A firm that leases myoelectric hands to limb-fitting clinics needs a left hand prosthesis in a regular adult size. Its wearers want to pinch a key, press a keypad with one finger, carry a bag and hold uneven things, so the fingers must close round whatever they meet. The grip must stay when the current stops. The sound hand may help to set up a grip.

Hands pass from client to client, get knocked, and come back with one bad finger, which a clinic technician changes at a bench. Until a client's socket is made, the hand is tried on a hand-held holder, supplied with it, that has a power switch and an inlet for the wearer's pack and two skin electrodes. A glove, bought separately, keeps out dust and splashes.

The maker is a small prosthetics workshop with its own machinists. It has 60,000 euros for tooling, and two assemblers with hand tools.

| Need | Target or limit |
|---|---|
| Volume | 400 a year |
| Factory cost, with holder | 2,800 euros |
| Length, forearm unit to open fingertips | 205 mm |
| Palm width without thumb | 90 mm |
| Mass: hand / with holder | 600 g / 750 g |
| Holder diameter | 60 mm |
| Press at each fingertip / thumb tip | 11 N / 20 N |
| Lift at any one tip | 0.5 kg |
| Static carry, four fingers, 24 mm handle | 45 kg |
| Open hand to fist, unloaded | 1.25 s |
| Supply | 7.4 V, 5 A peak |
| Finger change | 20 minutes |
| Wrist unit, hand half | 40 mm flange, three M3 threads on a 12.8 mm circle |
| Wrist unit, forearm half | 40 mm across, 20 mm long, four contacts |

**Design reasoning**

**What the fingers must carry**

Two cases size a finger. In a pinch, 11 N acts at the tip. In a carry, 45 kg shared by four fingers is 110 N each. A 24 mm handle sits about 23.5 mm from the knuckle, so each knuckle holds 110 × 0.0235 = 2.6 N m. The pinch must be driven. The carry only has to be held, for minutes and without current.

**Where the motors go**

Separate closing and a pointing index ask for a drive in each digit. One motor with a differential would be cheaper, but it can't press with one finger while the others stay shut.

Five motors could lie in the palm and pull tendons. At 10 mm across and 42 mm long they fill 50 × 42 mm. That is the space between wrist and knuckles that the circuit board and the thumb's 26 mm barrel need. A finger change would also mean setting a tendon. So each motor goes inside its own finger, and a finger comes off as one unit.

The palm's width sets the motor. With 10 mm motors the digits are 16 mm wide and the palm is about 78 mm. A 13 mm motor would add some 3 mm to each digit and use up the 90 mm. The little finger is 7.6 mm shorter from knuckle to middle joint, and the long motor would run out of its tube. It takes a shorter, weaker one.

**Holding a bag without current**

The carry asks 2.6 N m of a knuckle, four times what the long motor can give continuously. A worm stage is meant to hold it instead. The motor lies along the finger and drives back to the knuckle through a 64:1 planetary gearhead and equal bevels. These turn a worm that walks round a fixed sector of a 24-tooth wheel, 1,536:1 in all. At 22,000 rpm the finger turns at 86°/s, and its 90° take 1.05 s.

The motor gives 3.2 mN m an ampere. At 29 % efficiency that makes 0.0032 × 1,536 × 0.29 = 1.4 N m an ampere at the knuckle. The tip's lever is at most about 125 mm with the coupled middle joint counted, so 11 N needs 1.4 N m, or 1 A. The thumb's lever is 80 mm, and its 20 N needs 1.6 N m, or 1.15 A.

The worm's lead angle is 4.9°, which is also about the friction angle of greased teeth at a coefficient of 0.08. The worm alone is on the edge of locking. Friction at its thrust faces and in the gearhead has to supply the margin.

**Getting the moment into a nylon palm**

The carry puts 2.6 / 0.0072 = 360 N on the wheel's teeth. Phosphor bronze, which sees an estimated 510 MPa in a finger's stall, would see 510 × √(2.6 / 1.4) = 695 MPa in a carry, against a limit of about 545. So the fingers' wheels are an age-hardened bronze, CuNi15Sn8, against a hardened steel worm. It is stiffer, which raises the stress by 7 % to 745 MPa, but its proof stress of 750 MPa against 470 lifts the limit to about 870. The thumb's wheel carries no bag and is phosphor bronze. If only a pin 5.5 mm from the spindle kept it from turning, the nylon knuckle block would see 470 N there. So each finger's wheel has a tail that bears on the block's slot 16 mm back, with 160 N. The thumb's block is milled from 7075 aluminium and needs no tail.

A 7075 carrier holds gearhead, worm and spindle bushes in line. Its barrel enters the finger tube by 8 mm and takes the bending off two M1.6 screws.

**The second joint**

A second motor for each middle joint has no room. A rigid link would lose over 40 % of its lever at the ends of the joint's 112° swing. So a 3 mm aramid belt runs under the motor, from the fixed wheel to the tip piece. Closing the knuckle pulls the belt and curls the joint 1.25 times as far. An 11 N pinch pulls about 11 × 38 / 4.3 = 100 N in it.

A coil spring straightens the joint. With 44 coils of 0.4 mm wire, 2.8 mm in mean diameter, its rate is 0.27 N/mm, and its pull runs from 1.2 to 3.6 N. An eccentric pin with six positions sets the belt's length.

**A thumb set by the other hand**

The thumb must face the fingers for a pinch and the index finger's side for a key. A sixth motor would add mass, cost and current. The sound hand may help, so the thumb swings by hand through 95° against disc springs and a friction washer. Its middle joint is pinned.

**Spending the tooling money**

Each hand has five digits, so tip and dome run at 2,000 a year, and block, long tube and clevis at 1,600. These are injection moulded. Carrier, worm, dome and tip are common to all digits; only the little finger's tube and the thumb's clevis need extra moulds.

The palm's chassis and covers run at 400 with deep curved shapes. They are sintered in PA12 without moulds. The same chassis in aluminium would weigh 2.7 times as much. Of the chassis only the wrist seat and the finger spigots are milled, because these set the alignment.

**Wrist and holder**

The wrist unit is bought. A stainless adapter joins its flange to the chassis. Radial screws hold the collar, and an M4 screw on the palm side takes the pull of a carried load. I estimate 780 N there, which is 780 / 8.8 = 89 MPa in the screw.

The holder is turned from 6061: a 47 mm sleeve round the forearm half, a cup with switch and inlet, and a 54 mm union nut between them.

**Current and wires**

One 31 × 44 mm board lies under the back plate with five motor bridges. It limits each motor's mean current, and 4.9 A in all. A rise in current ends a move, so there are no position sensors. Two 0.6 mm wires run from each motor along its tube and bow round the knuckle to a plug on the board. Four leads pass through the adapter.

**Assembly, and one bad finger**

Digits, thumb unit and wrist are built separately. The hoods and shell go onto the chassis first, then thumb and wrist, the board, the fingers, the palm fairing and the back plate. A finger stands on a milled vee spigot with one M3 screw from the palm. To change it, the technician takes out the back plate's four screws, the fairing's one and the finger's own, and pulls its plug. A finger whose motor has died open is held there by its worm, and its dome reaches 20.2 mm above the spindle. The hoods leave 20.5 mm right to their front edge, so it comes out forward at any angle. Fronts that dipped to 19 mm would catch it. In a full fist, at 100°, a dead finger's own tip stands 10 mm or less under its screw, in the way of the key and the fairing. There the technician first pushes out the belt pin, and the tip swings clear.

**Check against the brief**

The no-back clutch asked for below is not yet in the model that follows, and holds up its release.

- Volume: to be tested. Moulded digits and a sintered palm suit 400 a year, but machine and assembly hours are not worked out.
- Cost: not costed. Common digit parts, unmoulded covers and the hand-set thumb serve it. The seven moulds have not been costed against the tooling money either.
- Length: met, about 184 mm. Palm width: met, about 78 mm.
- Mass: met by estimate, 510 g and 670 g; to be weighed.
- Holder: met, 54 mm.
- Press: long fingers 1.4 / 0.125 = 11 N and thumb 20 N by calculation. Nothing is to spare and the efficiency is an estimate: to be tested. When all five press at once, their limits add up to 5.08 A and the board allows 4.9 A. Shared evenly, that leaves 4.9 / 5.08 = 96 %, or about 10.6 N at a finger and 19.3 N at the thumb: missed there. With cold windings that stall takes only about 4 A from the pack at 7.4 V, so the board must limit the pack's current, not the motors' sum. The little finger's lever is 118 mm when nearly straight, so its current limit is 11 × 0.118 / 1.4 = 0.93 A. A limit of 0.85 A would give only about 10 N there, but would warm its motor less. A pack run down to 6.6 V drives only 6.6 / 7 = 0.94 A through that motor's 7 ohm, and less when it is warm. There it misses 11 N. The thumb's motor, with 6.6 / 5.4 = 1.22 A cold against the 1.15 A it needs, misses 20 N there once its winding is some 16 °C warmer. Both need windings of lower resistance: to be tested.
- Lift of 0.5 kg: long fingers need 4.9 × 0.125 = 0.61 N m of 1.4 peak, met by calculation for a brief lift. The 0.66 rated leaves 7 % on an estimated efficiency, so longer running is to be tested. The thumb needs 0.39, met. The little finger needs 0.58 against 0.42 rated and 1.4 × 0.93 = 1.30 peak: missed as a continuous load, possible briefly. A lift is brief, since the board stops any motor after 2 s: raising is met by calculation. Holding then falls to the worm, and isn't shown without the no-back clutch. The motor's heat in repeated lifts is to be tested, as (0.42 / 0.58)² allows only 52 % running.
- Carry of 45 kg: missed, and the worm's locking under vibration is still to be tested. A slip would drop the bag, so a no-back clutch between motor and worm must hold it; its room and drag have to be worked out. The finger wheels bear the load by calculation, with 745 MPa against a limit of about 870. The friction of their bronze has to be tested.
- Grip without current: open for every grip until that clutch is in the model.
- Uneven things: the fingers stop one by one, but each tip curls only with its knuckle. Their hold has to be tried on real objects.
- Closing: met by calculation, 1.05 s at 7.4 V.
- Supply: the board holds the motors to a mean of 4.9 A in all. The margin is 2 % while they turn on full voltage and more in a stall, but at a start on full voltage the five would briefly draw 4 × 7.4 / 5.4 + 7.4 / 7 = 6.5 A. The board must ramp them up: to be tested.
- Wrist unit: met, the adapter has three M3 screws on 12.8 mm for the flange, and the sleeve a 40.1 mm bore, 20 mm deep, for the forearm half.
- Finger change: to be tested; six screws and a plug, and the belt pin too if the finger has died in a full fist.

Some points stay open. In a stall the flanks of the thumb's wheel see an estimated 545 MPa, the limit for phosphor bronze. It must change to the fingers' bronze, with 545 × 1.07 = 583 MPa of 870. A 45 kg carry puts nearly twice a finger's stall load on the finger wheels and takes them to 86 % of their limit. There is no slip clutch, so a knock on a fingertip reaches the gears. Its load has to be worked out, and a slip clutch added if the teeth can't bear it. The spring's hooks have a fatigue margin of only about 1.2. The motor wires have 1 to 3 mm of slack in a closed finger. Hooks and wires have to be cycled over a service life that the buyer has yet to name. The hand has no seals and depends on its glove.

design.py (build123d, millimetres) builds the pieces and their assembly, and ends with product, the parts list, where each made piece names the folder of its shop programs. Its other words: bodies: what moves as one, the first standing still; joins: how the copies of a body hold; joints: a tree, each at 0 in the pose drawn; stops: copies that meet at the end of a range; couples: gears, screws, belts and cables; springs: their two ends; cables: drawn only; order: each copy with the way it comes from, and how far; show: about six seconds of the product at work; stands: false if it is held, hung or bolted down; mounted: what a wall, door or bench holds; yearly: how many are made in a year; spec: the ratings, loads, sizes and flows of such a product; drives: what moves each axis; tools: tool points with their payload. Part 1 of 3:

FILE: design.py
"""Five-motor myoelectric hand prosthesis, left, on its holder."""
import math
from bisect import bisect
from functools import cache
from itertools import accumulate

from build123d import *


# ---------------------------------------------------------------- axes
# Hand frame: X from the white ring's front face to the fingertips, Y toward the little finger, Z out of the back.
WRIST_HEIGHT = 48.3
KNUCKLES = {  # centre of the knuckle, splay, roll
    "index": ((86.5, -27, 1.5), 0, 4),
    "middle": ((88, -8.5, 3.5), 1, 0),
    "ring": ((82.5, 10, 2.5), 3, -2),
    "little": ((79.5, 29, 1.5), 9, -3),
}
FLEXION = {"index": 21, "middle": 91, "ring": 87, "little": 88, "thumb": 36}
FINGER_RANGE, THUMB_RANGE, OVERRUN = (10, 100), (30, 90), 1  # the hard stops lie so far past each end
CURL_RATIO, CURL_FROM = 1.25, 13  # middle joint against knuckle; the knuckle's angle at which it is straight
THUMB_CURL = 8  # the thumb's middle joint is pinned
SWING_AXIS, SWING, SWING_RANGE = (-15, -8), 76, (-10, 85)  # y and z; degrees from the palm's normal
THUMB_X, THUMB_OFFSET = 39, 6  # the thumb's spindle: along the swing axis, and off it

# ---------------------------------------------------------------- digit
# Digit frame: origin on the spindle, X along the tube, Z out of its back.
MODULE, WHEEL_TEETH, PRESSURE_ANGLE, BACKLASH = 0.6, 24, 20, 0.02  # the backlash comes off both worm and wheel
WHEEL_W, RIM_W, RIM_R, RIM_AT, RIM_TEETH = 3.2, 5, 4.8, (-0.2, 0), range(4, 14)  # the web, and the wider rim with the teeth and the belt's hooks
WORM_D, WORM_HUB_D, WORM_CHAMFER, WORM_SHOULDER_Z = 7, 4.5, 0.8, 2.8
LEAD = math.pi * MODULE
WHEEL_R = MODULE * WHEEL_TEETH / 2
WORM_X = -WHEEL_R - WORM_D / 2
DRUM_R, HEEL_R, HEEL_END = 5.6, 6.4, 256  # the wheel's toothless side: the belt's drum and the seat of the pin
TAIL_X, TAIL_PLAY, TAIL_HOLE_D = (-16.2, -6), 0.05, 1.6  # a finger's wheel has a tail in the block's slot: ends of its sole, play over the slot's floor, hole in which the keeper screw's crests bear
TAIL_NOTCH_AT, TAIL_NOTCH_W = (-7, -5.1), 2.6  # between teeth and tail there is room for the lower limb of an open finger's carrier
LOCK_PIN_AT, LOCK_PIN_D, WHEEL_PRESS = (-3.2, -4.5), 3, 0.02
THUMB_WHEEL_PIN_L = 7  # it ends below both sides of the thumb's block, which slide between the bracket's lands
BELT_T, BELT_W = 0.7, 3
FERRULE_R, FERRULE_ANGLE, FERRULE_D, FERRULE_PIN_D = 6.5, 35, 2.2, 1.6  # the belt's end swivels on its pin in two hooks of the wheel
HOOK_W, HOOK_WAY, HOOK_LIFT, HOOK_EXIT, HOOK_ARC = 1.7, 105, 1.7, -10, (-8, 21)  # it is lifted out, then drawn forward; the hooks' back
GROOVE_R, GROOVE_FLOOR, GROOVE_END = 4, 5.35, 33  # its bed between the hooks
SPINDLE_D, SHAFT_D, SHAFT_FLAT, SHAFT_Z = 3, 2, 0.7, (-5.8, 10.8)
SEAT_D, SEAT_FLAT = 3, 1.1  # the worm's D-bore: at the thumb's stall, 165 N mm, the hardened flat bears 60 MPa
BEVEL_MODULE, BEVEL_TEETH, BEVEL_FACE, BEVEL_BACK, BEVEL_HUB_D = 0.4, 15, 2.1, 4.8, 4.4  # from the apex
MOTOR_D, MOTOR_Z, MOTOR_X, GEARHEAD_L = 10, 13, -3.8, 17.2
MOTOR_L = {"long": 24.6, "short": 18}
VOLTS, MOTOR_AMPS = 7.4, {"index": 1, "middle": 1, "ring": 1, "little": 0.93, "thumb": 1.15}  # the limit of each motor's mean current
TORQUE_PER_AMP, RATED_AMPS = 1.4, {"long": 0.47, "short": 0.3}  # N m at the knuckle
NOSE_D, NOSE_PITCH, NOSE_L = 8, 0.5, 2  # the gearhead's M8 x 0.5 nose
WORM_BUSH, FOOT_BUSH, WORM_BUSH_L, THRUST_T = (2.02, 3.5, 4.4), (3.02, 4, 5), 2, 0.5  # bore, seat and flange of the upper and the lower bush
WASHER_D, WASHER_T, END_FLOAT = 4, 0.25, 0.05  # the thrust washer is picked to leave this float
SPINDLE_BUSH_D, SPINDLE_BUSH_BORE, SPINDLE_BUSH_L, BUSH_PRESS, SHAFT_PLAY = 4.5, 3.03, 3.6, 0.03, 0.02  # all bushes are sized again in line once pressed
LIMB_X, LIMB_W, LIMB_Z = (-14.5, -7.2), 7, (-6, -4, 5.5, 8)  # the carrier's two limbs, which bear the worm
WALL_X, FRAME_W, CARRIER_GAP, ROOF_Z = -12.2, 10.5, 8.5, 7.2  # side walls close them to a frame
WINDOW_END, WINDOW_CORNER = -5.3, 1.8
CHEEK_X, CHEEK_R, CHEEK_Z, CARRIER_W, MOTOR_PLATE_Z = -2.5, 3.5, 0.3, 11.5, 12.6
WORM_Z = (LIMB_Z[1] + THRUST_T, WORM_SHOULDER_Z, LIMB_Z[2] - THRUST_T - WASHER_T - END_FLOAT)
DIGIT_W, DOME_X, SEAM_X, DOME_WALL = 16, 4.5, 5.5, 1
DOME_CENTRE, DOME_SKIRT_Z, LUG_R, COLLAR_R, SHOULDER_Z = (-1.5, 3.7), 1.2, 4, 7, 9
FLANGE_X, FLANGE_Z, FLANGE_CORNER, FLANGE_SCREW, FLANGE_TAP_L = 10.5, 1.6, 2.6, (5.5, 4.1), 3.8
BOSS_X, BOSS_W, BOSS_FLAT, BOSS_BLEND = 0.6, 13.5, 1, 2.6  # round the flange screws
BARREL_END, BARREL_BORE = 13.5, MOTOR_D + 0.2  # the carrier's barrel is a spigot in the tube and takes its bending
LEAD_D, LEAD_NOTCH, LEAD_NOTCH_Y, LEAD_GROOVE_ANGLE, LEAD_GROOVE_R = 0.6, 2, 3.6, 38, (6.3, 5.5)
COLLAR_NOTCH_X, COLLAR_NOTCH_Z, DIMPLES_X = (8.4, 9.6), 17.8, (-17.5, -16)
PINHOLE_D, PINHOLE_X, PINHOLES_Z, PINHOLE_DEPTH = 0.8, 6.5, (5, 9.3), 0.7  # in each side of the flange
TUBE_R, TUBE_LOW_Z, BORE_R = (6.7, 6.25), 11, (5.45, 5.1)
TUBE_L = {"long": 44, "short": 36.4}  # spindle to middle joint
JOINT_Z = 12
BELT_RAMP, BELT_FLOOR = [(SEAM_X, 4.1), (8, 4.8), (12, 5.25)], (5.2, 5.45)  # the belt's channel and its rounded mouth
HOOK_RECESS = [(SEAM_X, -0.3), (7.05, 3.9), (6.4, 4.95), (SEAM_X, 5.9)]  # takes the wheel's hooks in an open digit, and shuts the belt's end in
# Middle joint and tip: origin on the joint.
TONGUE_W, FORK_W, BORE_END, EAR_R = 11.5, 3.4, -3.3, 3
JAW_W, JAW_X, JAW_Z = 5.6, -5.8, 1.8  # under the spring the fork is wider and open to the bore: the belt's eye passes through
STOP_Z, STOP_SLOPE, OPEN_CURL = 1, 6, -4.5  # the faces on which the clevis' lugs stop, and a finger's curl there
FREE_CURL = 113  # the joint has room so far, so that a closing finger stops at its knuckle and not on its belt
CLEVIS_W, CLEVIS_R, JOINT_PLAY, EYE_PLAY = 14.6, 5.5, 0.25, 0.15
BUTTON_D, BUTTON_SHANK_D, BUTTON_SHANK_L = 4.4, 3, 3.9
PIN_D = 1.5  # pins are knurled where they sit in nylon
BELT_PIN_AT, BELT_EYE_D, SPRING_PIN_AT, SPRING_END_AT = (5.15, -1.2), 3.2, (4, 3.5), (27.5, 2)
# The belt pin is the belt's adjuster: the six positions of its hexagon move its eccentric journal by 0.6 along the belt.
BELT_PIN_L, BELT_PIN_AF, BELT_PIN_D, BELT_PIN_END_D = 14, 2.8, 2.1, 1.45
BELT_PIN_SOCKET, BELT_PIN_HOLE = 2.7, 1.4  # hexagon and thin end are pressed into the clevis
BELT_THROW, BELT_SETTING = 0.3, -60
CLEVIS_LUG_R, CLEVIS_LUG_END, UNDERSIDE_W = 2.25, 6.2, 6.9  # lugs bear the pin over 5.4 a side: 7 MPa at the 100 N that an 11 N pinch pulls
PULLEY_R, PULLEY_AT, PULLEY_W, PULLEY_FLANGE = 3.1, (0, -1), 3.2, 0.3  # a quadrant on the clevis keeps the belt 4.3 or more from the pivot
PRONG_Z = (-6.2, -3.4)  # in its place the thumb has a prong, which butts on the tube
GUIDE_PIN_AT, GUIDE_PIN_D, GUIDE_BOSS_W = (-7.2, -7), 1, 6.4  # the pin lies under the belt, and bears it only when it is slack
SPRING_D, SPRING_WIRE, SPRING_COILS = 3.2, 0.4, 44  # music wire; a soft rate spares the hooks
SPRING_INITIAL_TENSION = 0.7  # N, wound into the closed coils
SPRING_HOOK = SPRING_D - 2 * SPRING_WIRE  # a full loop at each end
SPRING_FREE = (SPRING_COILS + 1) * SPRING_WIRE + 2 * (SPRING_HOOK - PIN_D)  # like the fitted lengths it counts between the two pins; inside the hooks it is 22.8
SLEEVE_X, TANG_END, TANG_W, TANG_Z, KEY_W, KEY_END, SLIT_W = 10.5, 29, 5.8, (-3.8, 3.7), 5, 17, 0.7
SPRING_WAY = [(1, 3.8, 0.15, 6.75), (KEY_END, 3.5, 0.3, 4.8), (TANG_END + 0.1, 3.3, 0.4, 3.9)]  # x, width, floor, roof
UNDERSIDE = [(7.9, -1.9), (9.9, -1.6), (SLEEVE_X, -3.3)]  # the clevis' hollow for the tube's boss: x, z
CHEEK_RELIEF = (8.8, 11)  # front and width of the hollow between the cheeks ahead of the lugs
TIP_SCREWS_X, TIP_SCREW_Z, TIP_SCREW_Y = (13.5, 18.5), -1.7, 4
MIDDLE_ROWS = [(SLEEVE_X, 6.3, -6.6, 6.3), (14, 5.9, -5.8, 5.8), (19, 5.5, -5.2, 5.4), (23, 5.5, -5.1, 5.4), (26.5, 5.6, -5.3, 5.5)]  # x, half width, underside, back
END_ROWS = [(26.5, 5.8, -5.6, 5.7), (28.5, 5.8, -6, 5.3), (30.5, 5.6, -6.4, 4.4), (32.5, 5.3, -6.9, 2.9), (35, 5.2, -7.3, 1.9), (38, 5, -7.6, 0.9), (40.2, 4.2, -7.2, -0.2), (41.6, 2.8, -6.2, -1.5), (42.3, 0.9, -4.7, -3.1)]
NAIL = [(30.4, 5.6), (32.6, 2.2), (43, -1.6)]  # the flat on the tip's back: x, z
# Knuckle block: origin on the spindle, X toward the finger.
BLOCK_D, BLOCK_Z, BLOCK_REAR, BLOCK_STEP, BLOCK_TOP, BLOCK_NOSE_W, BLOCK_NOSE_R = 15, -4, -29.5, -17.7, 0.6, 8, 4.4
REBATE_Z, BLOCK_BACK_W = -1.4, 12.8  # under the hood the block is narrower; a motor lead lies on each ledge
TROUGH_X, TROUGH_W, SLOT_Z, SLOT_W = -16.9, FRAME_W + 0.4, -9.4, WHEEL_W + 0.1  # room for the worm and its frame
SLOT_X, KEEPER_AT = -11, (-8.2, -7.6)  # from here the slot is open to the palm; a screw ties its cheeks and the wheel's tail together
SPIGOT_W, SPIGOT_END, SPIGOT_PLAY = 9, -19.8, 0.15  # spigot and socket are parallel and milled; only the vee and the shoulder touch
SPIGOT_CORNER, SHOULDER_LAND, SHOULDER_STEP, SPIGOT_RELIEF, SPIGOT_ROOT = 2, 2.2, 0.4, 3.2, 0.2
SPIGOT_VEE, SPIGOT_KEEL, SPIGOT_BACK = -11, -8.4, 4  # heights of the vee's apex, the flat on it, and the centre of the round back
DIGIT_SCREW = (-25.5, -10.7)  # from the palm it draws the socket onto the vee
THUMB_BLOCK_X, THUMB_BLOCK_Z, THUMB_SCREWS, THUMB_SCREW_Y = -16.5, (-10, -7.3), [(-4, -8.2), (-14.2, -5.2)], 7
THUMB_SLOT, THUMB_VALLEY = (-WHEEL_R, SLOT_W), (-6.2, -1.9, 1.8)  # floor and width for the web; centre and radius of the room for the rim
DRAFT, MILLED_R, SEAT_STOCK, SEAT_PLAY = 1, 1.6, 0.4, 0.06  # nylon seats are made with this stock, and milled to this play

# ---------------------------------------------------------------- palm
SKIN_WALL, SEAM = 1.4, 0.15
SKIN_ROWS = [  # x, thumb side, little side, palm, back, fullness above and below, share of the scallops
    (10.6, -21.8, 24.5, -22.7, 20.3, 2.1, 2.1, 0),
    (16, -26.1, 28.6, -24.2, 21.1, 2.7, 2.2, 0),
    (22, -30, 31.8, -23.9, 22.1, 3.3, 2.3, 0),
    (28, -32.9, 34.1, -21.9, 23.3, 3.7, 2.4, 0),
    (34, -34.9, 35.7, -18, 24.3, 4.1, 2.4, 0),
    (40, -36.5, 36.4, -14.2, 25.2, 4.4, 2.4, 0),
    (47, -37.6, 36.7, -13, 25.9, 4.7, 3.2, 0),
    (56, -38.3, 37, -13, 26.3, 5.1, 3.9, 0),
    (66, -38.5, 38.1, -13, 26.2, 5.2, 4.2, 0.15),
    (76, -38.5, 39.6, -13, 25.8, 5.3, 4.2, 0.45),
    (86, -38.5, 41, -13, 25.2, 5.4, 4.2, 0.7),
]
SCALLOP_R = 11
FRONT_EDGE = [(75, -42), (79, -28), (81, -18), (78.5, -9), (78, 0), (75.5, 10), (73.5, 19), (73, 28), (69, 43)]  # x, y
BROW = [(-6, 0.9), (-2.5, 0), (-1, -0.55), (0, -1.25), (1.4, -3.2), (2.5, -6), (3, -9)]  # along that edge the back rolls down onto the hoods and between them: ahead of it, above the skin
CUSP_Z, LIP_W, HOOD_GAP = 18.2, 3, 0.35  # the cusps' underside; a lip inside the edge closes on the hoods
LITTLE_EDGE = [(76, 27), (71.5, 22), (67, 16.5), (62.5, 11.2), (58.5, 8.5), (52.6, 7.7), (52.3, -4), (48.5, -7), (48.5, -16)]  # x, z
THUMB_EDGE = [(82, 27), (79, 21), (74, 14), (69.5, 10.5), (64.5, 9.7), (65.5, 0.5), (59, -4), (59, -16)]  # x, z
PALM_EDGE = [(55, -6), (55.5, 1), (52, 3), (52.5, 12), (55.5, 14), (56, 21), (48.5, 22), (48.5, 31)]  # x, y
THUMB_ARCH = [(5, 9.8), (11, 9.8), (18, 3), (32, -0.3), (46, -0.8), (50, -3), (52, -7.5), (60, -7.5)]  # x, z
ARCH_LIP, ARCH_EDGE_R = ((29, 45.7), (-40, -27), (-2, 1.25)), 1.2  # over the thumb the shell turns in toward the bracket
ARCH_BEVEL, ARCH_BEVEL_Y = [(15, 18.6), (22, 14.4), (30, 9.9), (38, 7), (44, 5.6), (47, 3.4), (49.5, -1.5)], -40  # x, z; from that plane the bevel falls inward at 45 degrees
ARCH_NOTCH = [(11, 9.6), (18, 6.8), (17, 0), (11, 0)]  # x, z
PALM_EDGE_Y, EDGES_Y = -3, (-28, 30)
PLATE_X, LEDGE_X, NECK_ROWS = 59, (48, 62), [(-2.6, 0.91), (-1.3, 0.945), (0, 0.995)]  # the plate's blend into its tongue: distance, share of the skin's section
PLATE_EDGES = [(-18.5, 6), (-27.8, 30), (30.5, 30), (15.5, 6)]  # y, z
PLATE_SCREWS, PLATE_SCREW_Z, PAD_Z, POST_Z = [(55.5, -15.5), (55.5, 15.5)], 24.3, (16.9, 22.8), 15.7
POST_D, HOOD_LUG = 7.5, (10, -5, 9)  # posts and lugs lie low, so that the cusps slide over them; a lug's reach to its hoods and its two edges there
HOOD_ROWS = [(-26.5, 8.9, 17.2), (-19, 9, 19), (-12, 9.3, 20.5), (-6, 9.6, 21.5), (0, 9.6, 21.7), (5, 9.6, 21.7), (10, 9.5, 21.7)]  # x, half width, top; the front stays high, so that an open finger passes under it
HOOD_WALL, HOOD_LOW, HOOD_EDGE_R = 1.2, -1.5, 0.9
HOOD_FRONT = [(-3, -2.8), (0, HOOD_LOW), (4, 0.8), (6.8, 8), (8.6, 14), (9.3, 18.4), (8.9, 23)]  # x, z
CUP_R, CUP_FRONT, RIB_END, RIB_LOW, RIB_TOP = 8.9, -22, -4, -12, -2.5
RIBS = [(6.8, 3.6), (5.2, 2.4), (4, 0)]  # width of each rib between the blocks, and of its hollow
FAIRING_SCREW, FAIRING_RECESS, FAIRING_LAP = (61.5, -17.4, -9.5), (4.2, 5.6, 1.7), 2.6  # its rear edge slides so far under the shell's
FAIRING_PILOT = (4, 5.3)  # depths of the screw's pilot hole and of its point
DECK_Z, KEEL_Z, RAIL_Z, HAUNCH_R, HAUNCH_X, HAUNCH_ARCS = (1.5, 8.5), -10, 14, 19.3, 16.4, [(-24, 44), (129, 160)]
DECK_PLAN = [(9.5, -17), (26, -27), (40, -32.5), (56, -34.6), (57.3, -6), (56, -2), (48, 18), (46, 32), (38, 32), (26, 28), (9.5, 17)]
KEEL_PLAN = [(9.5, -7), (55, -8), (55, -2), (47, 18), (45.5, 22), (36, 25), (25, 26), (9.5, 17)]
KEEL_BEVEL = [(10, -12.6), (16, -11.4), (21, -9.9), (26, -8.7), (31, -6)]  # y, z: room for the hollow of the palm
RAIL_PLAN = [(26, -22.6), (28, -25), (42, -30), (56, -33), (57.3, -6), (56, -2), (51.5, 10), (50.5, 19), (48.6, 19), (48.6, -22.6)]
RISER_AT, PLUG_WAY = (50.7, -10), (4.6, 5)  # the thumb leads' way lets their plug through
BOARD_AT, BOARD_SIZE, BOARD_T, BOARD_CORNER = (32.5, 0, 11), (31, 44), 1.2, 4
BOARD_HOLES = [(-10.5, -17.5), (-10.5, 17.5)]
MOTOR_HEADERS = {"thumb": (12, -16), "index": (12, -8), "middle": (12, 0), "ring": (12, 8), "little": (12, 16)}
WRIST_HEADER = (-10.6, 3)
BRACKET_R, BRACKET_X, BRACKET_SLOT_X, BRACKET_BEVEL, LUG_X = 13, (11.5, 44.5, 51.5), 18.2, 2.6, (52, 56)
POCKET_RELIEF = (1.5, 0.4)  # along its corners the pocket of the thumb block is wider than its milled lands
TRUNNION_D, TRUNNION_BORE, SHOULDER_D, SHOULDER_L, SWING_THREAD_L, FRICTION_D, FRICTION_T = 7, 3.4, 5, 6, 7, 24, 1
DISC_D, DISC_STACK, SHIM_T = 10, 2.8, 0.3  # five DIN 2093 A10 springs as fitted hold the swing with 0.9 N m (friction 0.3 on the washer, 0.1 on the shim); a DIN 988 shim sets their force
DOG_R, DOG_ARC, DOG_H = (7, 11), (183, 233), 4.2  # the cap's dog, which ends the thumb's swing

# ---------------------------------------------------------------- wrist
RING_D, RING_W, RING_EDGE, RING_GROOVE = 50, 8.5, 1.2, (-4.8, 1.1, 0.6)
WRIST_R, WRIST_L, TONGUE_R, CAP_LOBE_R = 20.3, 10.5, 18.3, 12.5
CAP_RECESSES, CAP_RECESS_D, CAP_RECESS_DEPTH = [(-22.5, -6.5), (-16.5, -13.5)], 5.5, 1  # y and z; they show over the white ring's edge
STRAP_R, STRAP_X, STRAP_FROM = 16, 26, -51  # the chassis runs on round the adapter under the collar segment
# Angles round the wrist count from the little-finger side over the back.
CHASSIS_ARC, TONGUE_ARC, CAP_ARC, SEGMENT_ARC = (-24, 160), (45, 128), (160, 258), (258, 336)
WRIST_SCREWS = {"chassis": (-12, 10), "plate": (60, 115), "cap": (171, 187), "segment": (273,), "hidden": (87, 321)}
WRIST_SCREW_X, WRIST_SCREW_R = 5.3, {"chassis": 17.6, "plate": 20, "cap": 21.6, "segment": 17.6, "hidden": STRAP_R - 0.3}
ADAPTER_D, ADAPTER_BORE, ADAPTER_FOOT_D, ADAPTER_FOOT_BORE, ADAPTER_L, ADAPTER_FLOOR = 26, 19, 35, 6, 10, -2
PLUG_X, PLUG_D, PLUG_FLANGE_D, PLUG_SCREW_R = (-24, -RING_W, -6), 33, 40, 6.4  # quick-disconnect prosthetic wrist
PLUG_SCREWS = (0, 120, 240)
# On the palm side an M4 screw draws the chassis' shoulder onto the adapter's end. It takes the 780 N that a 45 kg hook load pulls there: 18 MPa under its washer.
TIE_R, TIE_ANGLE, TIE_D, TIE_HEAD_D, TIE_L, TIE_TAP_L, TIE_SEAT_X = 10, 296, 4, 7, 16, 7.5, 19.2
TIE_WASHER, TIE_LUG_R, TIE_BOSS_R, TIE_BOSS_Z = (4.3, 9, 0.8), 3, 4.8, -12.4
TIE_WAY = [(16.2, 0, 0), (4.5, -0.6, 1.1), (9.5, -1.9, 0.2), (30, 0, 0)]  # the screw's way out, along a groove in the keel
TIE_BOWL = [(0, 9.3), (0.5, 11), (1.8, 12.2), (4, 12.2), (14, 7.2)]  # the rounded hollow before the washer's seat: distance, width
TIE_RIB, TIE_RIB_W = [(11, -9), (11, -10), (16, -12.2), (21, -12.1), (38, -10), (38, -9)], 12  # under the keel, it spreads the screw's pull: x, z
ADAPTER_SLOT, ADAPTER_SLOT_X = (10, 3), 1.6  # lets the supply plug through
SOCKET_D, SOCKET_X = 40, (-29, -9)
HOLDER_D, HOLDER_X, HOLDER_THREAD, HOLDER_BORE = 47, (-33, -27, -9), 45, 36
NUT_D, NUT_X, CUP_D, HOLDER_END, HOLDER_WALL, HOLDER_FLOOR = 54, (-37, -27.5), 40, -66, 2, 3
KNURL_TEETH, KNURL_DEPTH = 170, 0.25  # straight knurl, 1 mm pitch
SWITCH_Z, INLET_Z = 8, -8
PANEL_HOLES = [(SWITCH_Z, 12, 0.75), (INLET_Z, 9, 0.6)]  # M12 x 0.75 switch, M9 x 0.6 push-pull socket

ADD, CUT, KEEP = Mode.ADD, Mode.SUBTRACT, Mode.INTERSECT
SLOPE = math.tan(math.radians(DRAFT))
FAR = 150


# ---------------------------------------------------------------- features
def polar(r, angle, about=(0, 0)):
    return about[0] + r * math.cos(math.radians(angle)), about[1] + r * math.sin(math.radians(angle))


def outline(plane, points, radius=0):
    """A closed sketch through points, its corners rounded."""
    if sum(a[0] * b[1] - b[0] * a[1] for a, b in zip(points, [*points[1:], points[0]])) < 0:
        points = points[::-1]
    with BuildSketch(plane) as sketch:
        Polygon(*points, align=None)
        if radius:
            fillet(sketch.vertices(), radius)
    return sketch.sketch


def curved(plane, curve, corners):
    """A sketch bounded by a smooth curve and straight lines through further corners."""
    with BuildSketch(plane) as sketch:
        with BuildLine():
            Spline(*curve)
            Polyline(curve[-1], *corners, curve[0])
        make_face()
    return sketch.sketch


def eye(plane, r, corners):
    """A round eye about the origin, with tangents to the first and the last of the corners, which run anticlockwise."""
    touch = lambda p, way: math.degrees(math.atan2(p[1], p[0]) + way * math.acos(r / math.hypot(*p)))
    start, end = touch(corners[-1], 1), touch(corners[0], -1)
    with BuildSketch(plane) as sketch:
        with BuildLine():
            Polyline(polar(r, end), *corners, polar(r, start))
            CenterArc((0, 0), r, start, (end - start) % 360)
        make_face()
    return sketch.sketch


def across(sketch, width=2 * FAR, mode=ADD, taper=0):
    """Extrudes a sketch to both sides of its plane."""
    return extrude(sketch, width / 2, both=True, taper=taper, mode=mode)


def rod(d, start, end, mode=ADD, end_d=None):
    """A cylinder, or a cone, from one point to another."""
    way = Vector(end) - Vector(start)
    plane = Plane(start, z_dir=way)
    add(Solid.make_cylinder(d / 2, way.length, plane) if end_d is None else Solid.make_cone(d / 2, end_d / 2, way.length, plane), mode=mode)


def cross_hole(d, at=(0, 0)):
    rod(d, (at[0], -FAR, at[1]), (at[0], FAR, at[1]), CUT)


def slab(x, y, z, mode=ADD, at=Location()):
    """A box between limits; a single number is a width about zero."""
    (x0, x1), (y0, y1), (z0, z1) = (sorted(v) if isinstance(v, tuple) else (-v / 2, v / 2) for v in (x, y, z))
    add(at * Solid.make_box(x1 - x0, y1 - y0, z1 - z0, Plane((x0, y0, z0))), mode=mode)


def turned(profile, axis=Axis.Z, mode=ADD):
    """Revolves (radius, length) points about Z or X."""
    revolve(outline(Plane.XZ, profile if axis == Axis.Z else [(x, r) for r, x in profile]), axis, mode=mode)


def spot(place, *point):
    return tuple((place * Pos(*point)).position)


def heading(place, *way):
    return tuple(Vector(spot(place, *way)) - place.position)


def station(x):
    return Plane.YZ.offset(x)


def rounded_section(x, width, z0, z1, radius):
    return outline(station(x), [(-width / 2, z0), (width / 2, z0), (width / 2, z1), (-width / 2, z1)], radius)


def round_section(x, r, at=(0, MOTOR_Z)):
    with BuildSketch(station(x)) as sketch:
        with Locations(at):
            Circle(r)
    return sketch.sketch


def oval_section(x, half, z0, z1):
    with BuildSketch(station(x)) as sketch:
        points = [(half * c, (z0 + z1) / 2 + (z1 - z0) / 2 * s) for c, s in (polar(1, a - 75) for a in range(0, 360, 30))]
        make_face(Edge.make_spline(points, periodic=True, parameters=list(range(13))))
    return sketch.sketch


def sector(arc, r0, r1, x0, x1, mode=ADD, gap=0, about=(0, 0)):
    """Part of a ring along X; gap in degrees at each end."""
    section = outline(Plane.XY.rotated((arc[0] + gap, 0, 0)), [(x0, r0), (x1, r0), (x1, r1), (x0, r1)])
    revolve(Pos(0, *about) * section, Axis((0, *about), (1, 0, 0)), arc[1] - arc[0] - 2 * gap, mode=mode)


def radial(angle, r, x=WRIST_SCREW_X):
    return (x, *polar(r, angle))


# ---------------------------------------------------------------- places
HAND = Pos(0, 0, WRIST_HEIGHT) * Rot(0, 0, 180)
FINGERS = list(KNUCKLES)
DIGITS = [*FINGERS, "thumb"]
SIZE = {name: "short" if name == "little" else "long" for name in DIGITS}
CURL = {**{name: CURL_RATIO * (FLEXION[name] - CURL_FROM) for name in FINGERS}, "thumb": THUMB_CURL}
BRACKET = Pos(0, *SWING_AXIS) * Rot(180 - SWING, 0, 0)
THUMB_SEAT = Pos(THUMB_X, 0, THUMB_OFFSET) * Rot(0, -90, 0)
SEATS = {name: Pos(*centre) * Rot(0, 0, splay) * Rot(roll, 0, 0) for name, (centre, splay, roll) in KNUCKLES.items()}
BASE = {**{name: HAND * seat for name, seat in SEATS.items()}, "thumb": HAND * BRACKET * THUMB_SEAT}
TUBE = {name: BASE[name] * Rot(0, FLEXION[name], 0) for name in DIGITS}
JOINT = {name: TUBE[name] * Pos(TUBE_L[SIZE[name]], 0, JOINT_Z) for name in DIGITS}
TIP = {name: JOINT[name] * Rot(0, CURL[name], 0) for name in DIGITS}
WORM_TURN = {name: (FLEXION[name] - 180) * WHEEL_TEETH % 360 for name in DIGITS}
WORM = {name: TUBE[name] * Pos(WORM_X, 0, 0) * Rot(0, 0, WORM_TURN[name]) for name in DIGITS}
OUTPUT = {name: TUBE[name] * Pos(WORM_X, 0, MOTOR_Z) * Rot(0, -90, 0) * Rot(0, 0, -WORM_TURN[name]) for name in DIGITS}
BOARD = HAND * Pos(*BOARD_AT)
TO_X, TO_Y, FROM_X, FROM_Y, FROM_Z = Rot(0, 90, 0), Rot(-90, 0, 0), Rot(0, -90, 0), Rot(90, 0, 0), Rot(180, 0, 0)


# ---------------------------------------------------------------- knuckle drive
THROAT_R = WORM_D / 2 + 1.25 * MODULE


def wheel_flank(y, way, count=5):
    """Points from root to tip on one flank of the gap on +X: what the worm's section at y from the middle plane rolls out."""
    slant, deepest, shallowest = math.tan(math.radians(PRESSURE_ANGLE)), math.sqrt(THROAT_R ** 2 - y ** 2), WORM_D / 2 - MODULE
    points = []
    for k in range(count):
        x = deepest + (shallowest - deepest) * (k / (count - 1)) ** 0.6
        r, out = math.hypot(x, y), -WORM_X - x
        along = way * (LEAD / 4 + BACKLASH / 2 - (r - WORM_D / 2) * slant) + MODULE / 2 * math.atan2(y, x)
        touch = (WHEEL_R - out) / (way * slant * x / r + MODULE / 2 * y / r ** 2)
        points.append(polar(math.hypot(out, touch), math.degrees(math.atan2(touch, out) - (touch - along) / WHEEL_R)))
    root = -WORM_X - deepest - 0.03
    return [(root, points[0][1] - way * (points[0][0] - root) / 6), *points]


def tooth_gap(y):
    with BuildSketch(Plane.XY.offset(y)) as sketch:
        with BuildLine():
            near, far = (wheel_flank(y, way) for way in (-1, 1))
            Polyline(near[1], near[0], far[0], far[1])
            for flank in (near, far):
                add(Edge.make_spline([Vector(point) for point in flank[1:]], parameters=list(range(len(flank) - 1))))
            Line(near[-1], far[-1])
        make_face()
    return sketch.sketch


TOOTH_STEP = 360 / WHEEL_TEETH
RIM_ARC = (RIM_TEETH[0] - 0.5) * TOOTH_STEP, (RIM_TEETH[-1] + 0.5) * TOOTH_STEP
FERRULE_AT = polar(FERRULE_R, FERRULE_ANGLE)
HOOK_PATH = [FERRULE_AT, polar(HOOK_LIFT, HOOK_WAY, FERRULE_AT), polar(WHEEL_R, HOOK_EXIT, polar(HOOK_LIFT, HOOK_WAY, FERRULE_AT))]
GROOVE_AT = polar(GROOVE_FLOOR + GROOVE_R, GROOVE_END)


def fan(r, start, end):
    with BuildSketch() as sketch:
        with BuildLine():
            arc = CenterArc((0, 0), r, start, end - start)
            Polyline(arc @ 1, (0, 0), arc @ 0)
        make_face()
    return sketch.sketch


def wheel_sector():
    """Side view of the toothed sector, with the hooks at its end."""
    foot, brow = HOOK_ARC
    with BuildSketch() as sketch:
        add(fan(WHEEL_R + MODULE, brow, RIM_ARC[1]))
        Polygon((0, 0), polar(DRUM_R, foot), polar(WHEEL_R + MODULE, brow), align=None)
    return sketch.sketch


def wheel_blank(tailed):
    """Side view of the wheel: sector, belt drum, and a finger's tail or the thumb's heel."""
    onto_drum = polar(DRUM_R, HEEL_END + TOOTH_STEP)
    with BuildSketch() as sketch:
        Circle(DRUM_R)
        add(wheel_sector())
        if tailed:
            notch, mouth = flexed(FINGER_RANGE[0] - OVERRUN, TAIL_NOTCH_AT, (TAIL_X[0], TAIL_NOTCH_AT[1]))
            Polygon((0, 0), polar(WHEEL_R + MODULE, RIM_ARC[1]), (TAIL_X[0], mouth[1]), *((x, SLOT_Z + TAIL_PLAY) for x in TAIL_X), onto_drum, align=None)
            SlotCenterPoint(mouth, notch, TAIL_NOTCH_W, mode=CUT)
        else:
            add(fan(HEEL_R, RIM_ARC[1], HEEL_END))
            Polygon((0, 0), polar(HEEL_R, HEEL_END), onto_drum, align=None)
    return sketch.sketch


def wheel_rim(tailed):
    with BuildSketch() as sketch:
        add(wheel_sector())
        add(wheel_blank(tailed), mode=KEEP)
        with Locations(RIM_AT):
            Circle(RIM_R, mode=CUT)
    return sketch.sketch


def gap_count(tailed):
    """The notch over a tail takes the place of the last gap, which the worm doesn't reach."""
    return len(RIM_TEETH) + (0 if tailed else 1)


def hook_slot():
    with BuildSketch() as sketch:
        for start, end in zip(HOOK_PATH, HOOK_PATH[1:]):
            SlotCenterPoint((Vector(start) + Vector(end)) / 2, end, HOOK_W)
    return sketch.sketch


def belt_groove():
    """Between the hooks the belt runs straight from its ferrule onto the drum."""
    with BuildSketch() as sketch:
        add(fan(DRUM_R + GROOVE_R, HOOK_ARC[0] - TOOTH_STEP, GROOVE_END))
        Circle(DRUM_R, mode=CUT)
        with Locations(GROOVE_AT):
            Circle(GROOVE_R)
    return sketch.sketch


def worm_wheel(tailed):
    """A throated sector: a finger's in age-hardened CuNi15Sn8 (proof stress 750 MPa), the thumb's in hard-drawn CuSn8 (R540, 470 MPa). Its flanks are the worm's envelope, so two teeth bear along lines 4 long."""
    with BuildPart() as gap:
        loft([tooth_gap(k * (RIM_W / 2 + 0.02) / 4) for k in range(-4, 5)])
    with BuildPart() as part:
        across(wheel_blank(tailed), WHEEL_W)
        across(wheel_rim(tailed), RIM_W)
        across(belt_groove(), WHEEL_W, CUT)
        across(hook_slot(), mode=CUT)
        with PolarLocations(0, gap_count(tailed), RIM_ARC[0], gap_count(tailed) * TOOTH_STEP):
            add(gap.part, mode=CUT)
        Hole((SPINDLE_D - WHEEL_PRESS) / 2)
        with Locations(LOCK_PIN_AT):
            Hole(LOCK_PIN_D / 2)
        if tailed:
            with Locations(KEEPER_AT):
                Hole(TAIL_HOLE_D / 2)
    return part.part


@cache
def make_worm_wheel():
    """Its tail takes the finger's moment past the block's neck: in a grip it bears on the slot's floor, the other way on the keeper screw."""
    return worm_wheel(True)


@cache
def make_thumb_worm_wheel():
    """In the thumb's aluminium block the wheel needs no tail."""
    return worm_wheel(False)


def worm_groove_width(r):
    return LEAD / 2 + BACKLASH + (2 * r - WORM_D) * math.tan(math.radians(PRESSURE_ANGLE))


def d_bore(d, flat):
    with BuildSketch() as sketch:
        Circle(d / 2)
        with Locations((flat, 0)):
            Rectangle(d, d, align=(Align.MIN, Align.CENTER), mode=CUT)
    return sketch.sketch


@cache
def make_worm():
    low, shoulder, high = WORM_Z
    root, tip = WORM_D / 2 - 1.25 * MODULE, WORM_D / 2 + MODULE
    section = outline(Plane.XZ, [(r, way * worm_groove_width(r) / 2) for r, way in ((root, -1), (tip + 0.1, -1), (tip + 0.1, 1), (root, 1))])
    groove = Solid.sweep(section.face(), Edge.make_helix(LEAD, LEAD, WORM_D / 2), is_frenet=True)
    with BuildPart() as part:
        turned([(0, low), (tip - WORM_CHAMFER, low), (tip, low + WORM_CHAMFER), (tip, shoulder - WORM_CHAMFER), (tip - WORM_CHAMFER, shoulder),
                (WORM_HUB_D / 2, shoulder), (WORM_HUB_D / 2, high), (0, high)])
        for turn in range(-3, 3):
            add(Pos(0, 0, (turn + 0.25) * LEAD) * Rot(0, 0, 90) * groove, mode=CUT)
        across(d_bore(SEAT_D, SEAT_FLAT), mode=CUT)
    return part.part


SHAFT_R, SEAT_R, SEAT_Z = (SHAFT_D - SHAFT_PLAY) / 2, (SEAT_D - SHAFT_PLAY) / 2, (WORM_Z[0], WORM_Z[2] - 0.2)


@cache
def make_worm_shaft():
    """It goes in from below, until the end of its long flat meets the worm."""
    low, high = SHAFT_Z
    with BuildPart() as part:
        turned([(0, low), (SEAT_R - 0.2, low), (SEAT_R, low + 0.2), (SEAT_R, SEAT_Z[1] - 0.3), (SEAT_R - 0.3, SEAT_Z[1]), (SHAFT_R, SEAT_Z[1]), (SHAFT_R, high - 0.2), (SHAFT_R - 0.2, high), (0, high)])
        slab((SEAT_FLAT - SHAFT_PLAY / 2, FAR), FAR, (SEAT_Z[0], FAR), CUT)
        slab((SHAFT_FLAT - SHAFT_PLAY, FAR), FAR, (MOTOR_Z - BEVEL_BACK, FAR), CUT)
    return part.part


def bush_seat(d, length):
    """A bush's outside from its lead-in back, with the press fit's interference."""
    r = (d + BUSH_PRESS) / 2
    return [(r - 0.15, length), (r, length - 0.3), (r, 0)]


SPINDLE_BUSH_PROFILE = bush_seat(SPINDLE_BUSH_D, SPINDLE_BUSH_L)


def flanged_bush(bore, seat, flange):
    """Its flange takes the worm's thrust."""
    with BuildPart() as part:
        turned([*bush_seat(seat, WORM_BUSH_L), (flange / 2, 0), (flange / 2, -THRUST_T), (bore / 2, -THRUST_T), (bore / 2, WORM_BUSH_L)])
    return part.part


@cache
def make_worm_bush():
    return flanged_bush(*WORM_BUSH)


@cache
def make_foot_bush():
    return flanged_bush(*FOOT_BUSH)


@cache
def make_spindle_bush():
    with BuildPart() as part:
        turned([*SPINDLE_BUSH_PROFILE, (SPINDLE_BUSH_BORE / 2, 0), (SPINDLE_BUSH_BORE / 2, SPINDLE_BUSH_L)])
    return part.part


def carrier_profile():
    """Side view of the carrier behind its ring: the frame's underside runs into the cheek's eye."""
    top = MOTOR_Z + COLLAR_R
    with BuildSketch(Plane.XZ) as sketch:
        add(eye(Plane.XY, CHEEK_R, [(DOME_X, CHEEK_Z), (DOME_X, top), (LIMB_X[0], top), (LIMB_X[0], LIMB_Z[0]), (LIMB_X[1], LIMB_Z[0])]))
    return sketch.sketch


def round_topped(x, width, low, centre):
    with BuildSketch(station(x)) as sketch:
        with BuildLine():
            top = CenterArc((0, centre), width / 2, 0, 180)
            Polyline(top @ 1, (-width / 2, low), (width / 2, low), top @ 0)
        make_face()
    return sketch.sketch


def boss_section():
    """The swelling of both cheeks round the flange screws."""
    reach = BOSS_FLAT / 2 + math.sqrt(BOSS_BLEND ** 2 - (BOSS_BLEND - (BOSS_W - CARRIER_W) / 2) ** 2)
    with BuildSketch(station(BOSS_X)) as sketch:
        with Locations((0, FLANGE_SCREW[1])):
            Rectangle(BOSS_W, 2 * reach)
            with GridLocations(CARRIER_W + 2 * BOSS_BLEND, 2 * reach, 2, 2):
                Circle(BOSS_BLEND, mode=CUT)
    return sketch.sketch


def carrier_steps():
    """The carrier widens in steps toward its ring: limbs, frame, motor plate, barrel, cheeks, bosses."""
    low, high = LIMB_Z[0], LIMB_Z[3]
    square = lambda x, width: rounded_section(x, width, low, high, 0)
    return [square(LIMB_X[0], LIMB_W), square(WALL_X, FRAME_W), round_topped(MOTOR_X - NOSE_L, FRAME_W, low, MOTOR_PLATE_Z),
            round_section(MOTOR_X - 0.6, CARRIER_W / 2, (0, MOTOR_Z - 0.2)), round_topped(CHEEK_X, CARRIER_W, low, MOTOR_Z), boss_section()]


def carrier_ring():
    return arch_section(DOME_X, 0, FLANGE_Z, corner=FLANGE_CORNER)


def carrier_window():
    """The worm goes in from the rear."""
    return rounded_section(LIMB_X[0], CARRIER_GAP, *LIMB_Z[1:3], WINDOW_CORNER)


def carrier_pockets():
    """Seen from below: the gap for the block's nose, and in its roof the opening for the wheel's rim."""
    pocket = lambda x0, x1, width, z: outline(Plane.XY.offset(z), [(x0, -width / 2), (x1, -width / 2), (x1, width / 2), (x0, width / 2)], MILLED_R)
    return [pocket(LIMB_X[1], FLANGE_X, CARRIER_GAP, ROOF_Z), pocket(MOTOR_X + 0.1, -MOTOR_X, RIM_W + 1, SHOULDER_Z)]


@cache
def make_gear_carrier():
    with BuildPart() as part:
        for section in carrier_steps():
            extrude(section, DOME_X - section.bounding_box().min.X, dir=(1, 0, 0))
        across(carrier_profile(), mode=KEEP)
        extrude(carrier_ring(), SEAM_X - DOME_X, dir=(1, 0, 0))
        rod(CARRIER_W, (SEAM_X, 0, MOTOR_Z), (BARREL_END, 0, MOTOR_Z))
        chamfer(part.edges().sort_by(Axis.X)[-1], 0.3)
        extrude(carrier_window(), WINDOW_END - LIMB_X[0], mode=CUT)
        for pocket in carrier_pockets():
            extrude(pocket, -FAR, mode=CUT)
        rod(BARREL_BORE, (MOTOR_X, 0, MOTOR_Z), (FAR, 0, MOTOR_Z), CUT)
        rod(NOSE_D, (WALL_X, 0, MOTOR_Z), (0, 0, MOTOR_Z), CUT)
        rod(WORM_BUSH[1], (WORM_X, 0, 0), (WORM_X, 0, FAR), CUT)
        rod(FOOT_BUSH[1], (WORM_X, 0, 0), (WORM_X, 0, -FAR), CUT)
        cross_hole(SPINDLE_BUSH_D)
        for way in (-1, 1):
            y, z = way * FLANGE_SCREW[0], FLANGE_SCREW[1]
            rod(1.6, (SEAM_X, y, z), (SEAM_X - FLANGE_TAP_L, y, z), CUT)
            rod(1.25, (SEAM_X, y, z), (SEAM_X - FLANGE_TAP_L - 0.6, y, z), CUT)
            with BuildSketch(station(SEAM_X)):  # open notch for a motor lead
                with Locations((way * (LEAD_NOTCH_Y + DIGIT_W / 2), ROOF_Z)):
                    SlotCenterToCenter(DIGIT_W, LEAD_NOTCH)
            extrude(amount=-LEAD_NOTCH, mode=CUT)
    return part.part


# ---------------------------------------------------------------- digit shells
def arch_section(x, inset, low, flare=DIGIT_W / 2 - COLLAR_R, corner=0):
    """The dome's section: a round back over the motor, flaring to the lugs."""
    r, drop = COLLAR_R - inset, MOTOR_Z - SHOULDER_Z
    touch = 2 * math.degrees(math.atan(flare / drop))
    with BuildSketch(station(x)) as sketch:
        with BuildLine():
            back = CenterArc((0, MOTOR_Z), r, touch, 180 - 2 * touch)
            foot = Polyline((r + flare, SHOULDER_Z), (r + flare, low), (-r - flare, low), (-r - flare, SHOULDER_Z))
            for end in (0, 1):
                TangentArc(foot @ end, back @ end, tangent=(0, 1))
        make_face()
        if corner:
            fillet(sketch.vertices().group_by(Axis.Y)[0], corner)
    return sketch.sketch


@cache
def dome_body(inset, front):
    """The dome as a solid: outside, or with an inset its room."""
    x, z = DOME_CENTRE
    shrink = inset + (DOME_X - x) * SLOPE
    with BuildPart() as part:
        revolve(arch_section(x, shrink, z), Axis((x, 0, z), (0, -1, 0)), 90)
        extrude(part.faces().filter_by(Plane.XY).sort_by(Axis.Z)[0], z + 2 * LUG_R)
        loft([arch_section(x, shrink, -2 * LUG_R), arch_section(front, inset - (front - DOME_X) * SLOPE, -2 * LUG_R)], ruled=True)
        half = DIGIT_W / 2 - shrink
        for way in (-1, 1):  # draft on the flat sides
            across(outline(Plane.XY, [(x, way * half), (x - 20, way * (half - 20 * SLOPE)), (x - 20, way * DIGIT_W), (x, way * DIGIT_W)]), mode=CUT)
    return part.part


def dome_side():
    """Side view of the dome's skirt and lug."""
    with BuildSketch(Plane.XZ) as sketch:
        add(eye(Plane.XY, LUG_R, [(DOME_X, CHEEK_Z - 0.5), (DOME_X, 10), (-LUG_R - 1, 10)]))
        add(outline(Plane.XY, [(0, DOME_SKIRT_Z), (DOME_X, 10), (DOME_X, 25), (-25, 25), (-25, DOME_SKIRT_Z + 0.8)]))
    return sketch.sketch


@cache
def make_knuckle_dome():
    """Its lugs snap over the ends of the spindle bushes."""
    outside, room = dome_body(0, DOME_X), dome_body(DOME_WALL, DOME_X + 1)
    with BuildPart() as part:
        add(outside)
        add(room, mode=CUT)
        across(dome_side(), mode=KEEP)
        slab((LIMB_X[0] - 1.8, LIMB_X[0] + 1.3), 4, (LIMB_Z[3] + 0.1, LIMB_Z[3] + 1.1))  # the shelf on the carrier keeps the dome from tipping back
        cross_hole(SPINDLE_BUSH_D + 0.1)
    return part.part


def tube_section(x, r):
    with BuildSketch(station(x)) as sketch:
        with Locations((0, (MOTOR_Z + TUBE_LOW_Z) / 2)):
            SlotCenterToCenter(MOTOR_Z - TUBE_LOW_Z, 2 * r, rotation=90)
    return sketch.sketch

@cache
def tongue_body(play=0.0):
    """The rounded end of the tube, about the middle joint."""
    with BuildPart() as part:
        Cylinder(MOTOR_Z - JOINT_Z + TUBE_R[1] + 0.05 + play, TONGUE_W + play, rotation=(90, 0, -90))
        fillet(part.edges().filter_by(GeomType.CIRCLE), 3.8)
    return part.part


def lead_groove(r, way):
    return polar(r, way * LEAD_GROOVE_ANGLE - 90, (0, MOTOR_Z))


@cache
def tube_bore(size):
    """The belt's channel, the motor's bore, the socket for the carrier's barrel, and a groove for each lead."""
    length = TUBE_L[size]
    ends = (SEAM_X, length + BORE_END)
    with BuildPart() as part:
        loft([rounded_section(x, w, z, TUBE_LOW_Z, 0.3) for x, w, z in zip((SEAM_X, length + JAW_X), (FORK_W + 0.5, FORK_W - 0.1), BELT_FLOOR)], ruled=True)
        across(outline(Plane.XZ, HOOK_RECESS), RIM_W + 0.4)
        across(curved(Plane.XZ, BELT_RAMP, [(BELT_RAMP[-1][0], ROOF_Z), (SEAM_X, ROOF_Z)]), FORK_W)
        loft([round_section(x, r) for x, r in zip(ends, BORE_R)])
        rod(CARRIER_W + 0.16, (SEAM_X, 0, MOTOR_Z), (BARREL_END + 0.2, 0, MOTOR_Z), end_d=CARRIER_W)
        for way in (-1, 1):
            loft([round_section(x, half, lead_groove(r - 0.3, way)) for x, r, half in zip(ends, LEAD_GROOVE_R, (1, 0.7))])
    return part.part


@cache
def fork_slot():
    """The slot in the tube's end, about the middle joint: narrow for the spring, wide for the clevis' quadrant."""
    floor, wall = BELT_FLOOR[1] - JOINT_Z, BORE_END + 1.4
    with BuildPart() as part:
        loft([rounded_section(wall, FORK_W, 0, 6.2, 0), rounded_section(30, FORK_W + 0.8, 0, 6.8, 0)], ruled=True)
        loft([rounded_section(JAW_X, JAW_W, floor, JAW_Z, 0), rounded_section(30, JAW_W + 0.7, floor - 0.7, JAW_Z + 0.7, 0)], ruled=True)
    return part.part


def stop_line(curl=0):
    """The tube's stop faces, as a clevis at that curl sees them."""
    return flexed(-curl, (0, STOP_Z), polar(10, STOP_SLOPE, (0, STOP_Z)))


def motor_tube(size):
    length = TUBE_L[size]
    joint = Pos(length, 0, JOINT_Z)
    near = lambda p: (length + p[0], JOINT_Z + p[1])
    tongue, bore, slot = tongue_body(), tube_bore(size), fork_slot()
    with BuildPart() as part:
        waist = arch_section(SEAM_X + 2, 0, FLANGE_Z + 0.1, corner=FLANGE_CORNER)
        loft([arch_section(SEAM_X, 0, FLANGE_Z, corner=FLANGE_CORNER), waist, arch_section(FLANGE_X, 0.05, FLANGE_Z + 0.7, 0.25, 1.8)], ruled=True)
        loft([tube_section(FLANGE_X, TUBE_R[0]), tube_section(length, TUBE_R[1])], ruled=True)
        add(joint * tongue)
        across(outline(Plane.XZ, [near(p) for p in ((-10.5, -6), (-9, -8.3), (-5.3, -8.3), (-4.5, -6))], 0.6), GUIDE_BOSS_W)
        for way in (-1, 1):  # seats of the clevis' cheeks
            rod(2 * CLEVIS_R + 1.8, (length, way * TONGUE_W / 2, JOINT_Z), (length, way * DIGIT_W, JOINT_Z), CUT)
        with BuildSketch(Plane.XZ):  # way of the clevis' lugs
            with Locations(near((0, 0))):
                add(outline(Plane.XY, [*stop_line(), (10, -10), (JAW_X - 0.2, -10), (JAW_X, -7), (JAW_X, -3.4), (-4, -2.1), (0, -1)]))
                Circle(EAR_R, mode=CUT)
        extrude(amount=FAR, both=True, mode=CUT)
        add([bore, joint * slot], mode=CUT)
        slab(COLLAR_NOTCH_X, FAR, (COLLAR_NOTCH_Z, FAR), CUT)
        for x in DIMPLES_X:
            cross_hole(1.6, (length + x, MOTOR_Z + TUBE_R[1] - x * (TUBE_R[0] - TUBE_R[1]) / (length - FLANGE_X) + 0.7))
        for way in (-1, 1):
            rod(1.8, (0, way * FLANGE_SCREW[0], FLANGE_SCREW[1]), (FLANGE_X, way * FLANGE_SCREW[0], FLANGE_SCREW[1]), CUT)
            for z in PINHOLES_Z:
                rod(PINHOLE_D, (PINHOLE_X, way * (DIGIT_W / 2 - PINHOLE_DEPTH), z), (PINHOLE_X, way * DIGIT_W, z), CUT)
        cross_hole(BUTTON_SHANK_D, near((0, 0)))
        cross_hole(PIN_D, near(SPRING_PIN_AT))
        cross_hole(GUIDE_PIN_D, near(GUIDE_PIN_AT))
    return part.part


@cache
def make_motor_tube():
    return motor_tube("long")


@cache
def make_short_motor_tube():
    return motor_tube("short")


@cache
def tang_body(play=0.0):
    """The clevis' tang with the key on its back; with play, the fingertip's socket."""
    low, high = TANG_Z
    taper = (TANG_END - SLEEVE_X) * SLOPE * 0.7
    with BuildPart() as part:
        loft([rounded_section(x, TANG_W + 2 * grow, low - grow, high + grow, 1.2) for x, grow in ((SLEEVE_X, play), (TANG_END + 3 * play, play - taper))], ruled=True)
        top = (MIDDLE_ROWS[0][3] - 0.1, MIDDLE_ROWS[2][3] + 0.1) if not play else (10.3, 10)
        loft([rounded_section(x, KEY_W + 2 * grow, 0, z, 0.6) for x, grow, z in ((SLEEVE_X, play, top[0]), (KEY_END + play, play - taper / 2, top[1]))], ruled=True)
    return part.part


LUG_Z = BELT_PIN_AT[1] - CLEVIS_LUG_R


def clevis_keel(pinned):
    """The lower edge of what stands between the cheeks, from its rear end to the lugs."""
    rear = flexed(-THUMB_CURL, (JAW_X, PRONG_Z[0]), (0, PRONG_Z[0] + 0.6)) if pinned else [(PULLEY_AT[0], PULLEY_AT[1] - PULLEY_R - PULLEY_FLANGE)]
    return [*rear, (BELT_PIN_AT[0], LUG_Z), (CLEVIS_LUG_END, LUG_Z)]


@cache
def clevis_lugs(pinned):
    """The lugs round the belt pin, whose backs stop the straightening joint, and between them the belt's quadrant or the thumb's prong."""
    x, z = BELT_PIN_AT
    stop, keel, clear = stop_line(THUMB_CURL if pinned else OPEN_CURL), clevis_keel(pinned), BUTTON_SHANK_D / 2 + 0.2
    with BuildSketch(Plane.XZ) as lug:
        add(outline(Plane.XY, [*stop, (10, UNDERSIDE[0][1]), UNDERSIDE[0], keel[-1], (x, LUG_Z), (x, z), (0, z)]))
        with Locations(BELT_PIN_AT):
            Circle(CLEVIS_LUG_R)
        Circle(EAR_R + EYE_PLAY, mode=CUT)
    with BuildSketch(Plane.XZ) as middle:
        if pinned:
            add(outline(Plane.XY, [*keel, BELT_PIN_AT, *flexed(-THUMB_CURL, (EAR_R, -2), (1, PRONG_Z[1]), (JAW_X, PRONG_Z[1]))]))
        else:
            add(outline(Plane.XY, [*keel, (x, STOP_Z - 0.2), (clear, STOP_Z - 0.2), (clear, 0), (0, 0)]))
            Circle(clear, mode=CUT)
    with BuildPart() as part:
        across(lug.sketch, CLEVIS_W)
        across(middle.sketch, UNDERSIDE_W if pinned else JAW_W - JOINT_PLAY)
    return part.part


@cache
def clevis_room(pinned):
    """Room for the tube between the cheeks, and for the spring in the tang."""
    tongue, lugs = tongue_body(JOINT_PLAY), clevis_lugs(pinned)
    r, width = tongue.bounding_box().max.Z, TONGUE_W + JOINT_PLAY
    with BuildPart() as part:
        extrude(Rot(0, -FREE_CURL, 0) * Pos(0, 0, -JOINT_Z) * tube_section(0, TUBE_R[1] + 0.29), -12)  # the tube in a fist
        slab(FAR, width, FAR, KEEP)
        add(tongue)
        across(outline(Plane.XZ, [(0, 0), polar(12, FREE_CURL - 180), (-25, -12), (-25, r), (0, r)]), width)
        add(lugs, mode=CUT)
        loft([rounded_section(*row, 0.5) for row in SPRING_WAY], ruled=True)
        loft([rounded_section(x, w, 4, 9, 0) for x, w in ((0, SLIT_W + 0.3), (SLEEVE_X, SLIT_W))], ruled=True)  # slit over the spring
    return part.part


@cache
def clevis_underside(pinned):
    """Room for the tube's boss in a fist; in a finger also the belt's groove round the quadrant and the window for its eye."""
    keel, front, top = clevis_keel(pinned), BELT_PIN_AT[0] + BELT_EYE_D / 2 + BELT_THROW + 0.1, SPRING_WAY[0][2] + 0.5
    relief, relief_width = CHEEK_RELIEF
    with BuildSketch(Plane.XZ) as window:
        x, z = PULLEY_AT
        add(outline(Plane.XY, [(x, -30), PULLEY_AT, (x + PULLEY_R, z), (x + PULLEY_R, top), (front, top), (front + 0.5, -30)]))
        with Locations(PULLEY_AT):
            Circle(PULLEY_R, mode=CUT)
    with BuildPart() as part:
        across(outline(Plane.XZ, [*keel, *UNDERSIDE, (SLEEVE_X, -30), (keel[0][0], -30)]), UNDERSIDE_W)
        across(outline(Plane.XZ, [keel[-1], UNDERSIDE[0], (relief, UNDERSIDE[0][1]), (relief, -30), (CLEVIS_LUG_END, -30)]), relief_width)
        if not pinned:
            across(window.sketch, PULLEY_W)
    return part.part


def hexagon(across_flats, about=(0, 0)):
    return [polar(across_flats / math.sqrt(3), angle, about) for angle in range(0, 360, 60)]


def clevis(pinned):
    tang, rooms = tang_body(), [clevis_room(pinned), clevis_underside(pinned)]
    with BuildPart() as middle:
        add(clevis_lugs(pinned))
        slab(FAR, UNDERSIDE_W, FAR, KEEP)
    with BuildPart() as part:
        loft([rounded_section(*row) for row in ((-CLEVIS_R - 1, CLEVIS_W - 1.6, -7.6, 7.6, 4.2), (-3, CLEVIS_W, -7.6, 7.6, 4.2), (3.5, CLEVIS_W, -7.6, 7.6, 4.2), (7.5, 13.6, -7, 7, 5.4), (SLEEVE_X, 12.2, -6.3, 6.2, 6))], ruled=True)
        across(eye(Plane.XZ, CLEVIS_R, [(4.5, -3.9), (6.5, -3.9), (12, -7), (12, 7.4), (4.6, 7.4)]), mode=KEEP)
        add(tang)
        add(middle.part)
        for room in rooms:
            add(room, mode=CUT)
        cross_hole(BUTTON_D + EYE_PLAY)
        for way in (-1, 1):
            rod(BUTTON_D + EYE_PLAY, (0, way * (CLEVIS_W / 2 - 0.4), 0), (0, way * CLEVIS_W / 2, 0), CUT, BUTTON_D + 0.9)
        cross_hole(PIN_D, SPRING_END_AT)
        for x in TIP_SCREWS_X:
            cross_hole(1.6, (x, TIP_SCREW_Z))
        cross_hole(BELT_PIN_HOLE, BELT_PIN_AT)
        if pinned:
            cross_hole(PIN_D, THUMB_LOCK_AT)
        else:
            extrude(outline(Plane.XZ, hexagon(BELT_PIN_SOCKET, BELT_PIN_AT)), CLEVIS_W, mode=CUT)
    return part.part


THUMB_LOCK_AT = spot(Rot(0, -THUMB_CURL, 0), SPRING_PIN_AT[0], 0, SPRING_PIN_AT[1])[::2]


@cache
def make_finger_clevis():
    return clevis(False)


@cache
def make_thumb_clevis():
    """Lugs and prong bear on the tube and take the moment both ways, 9 MPa in a 20 N key grip; the lock pin takes up their play."""
    return clevis(True)
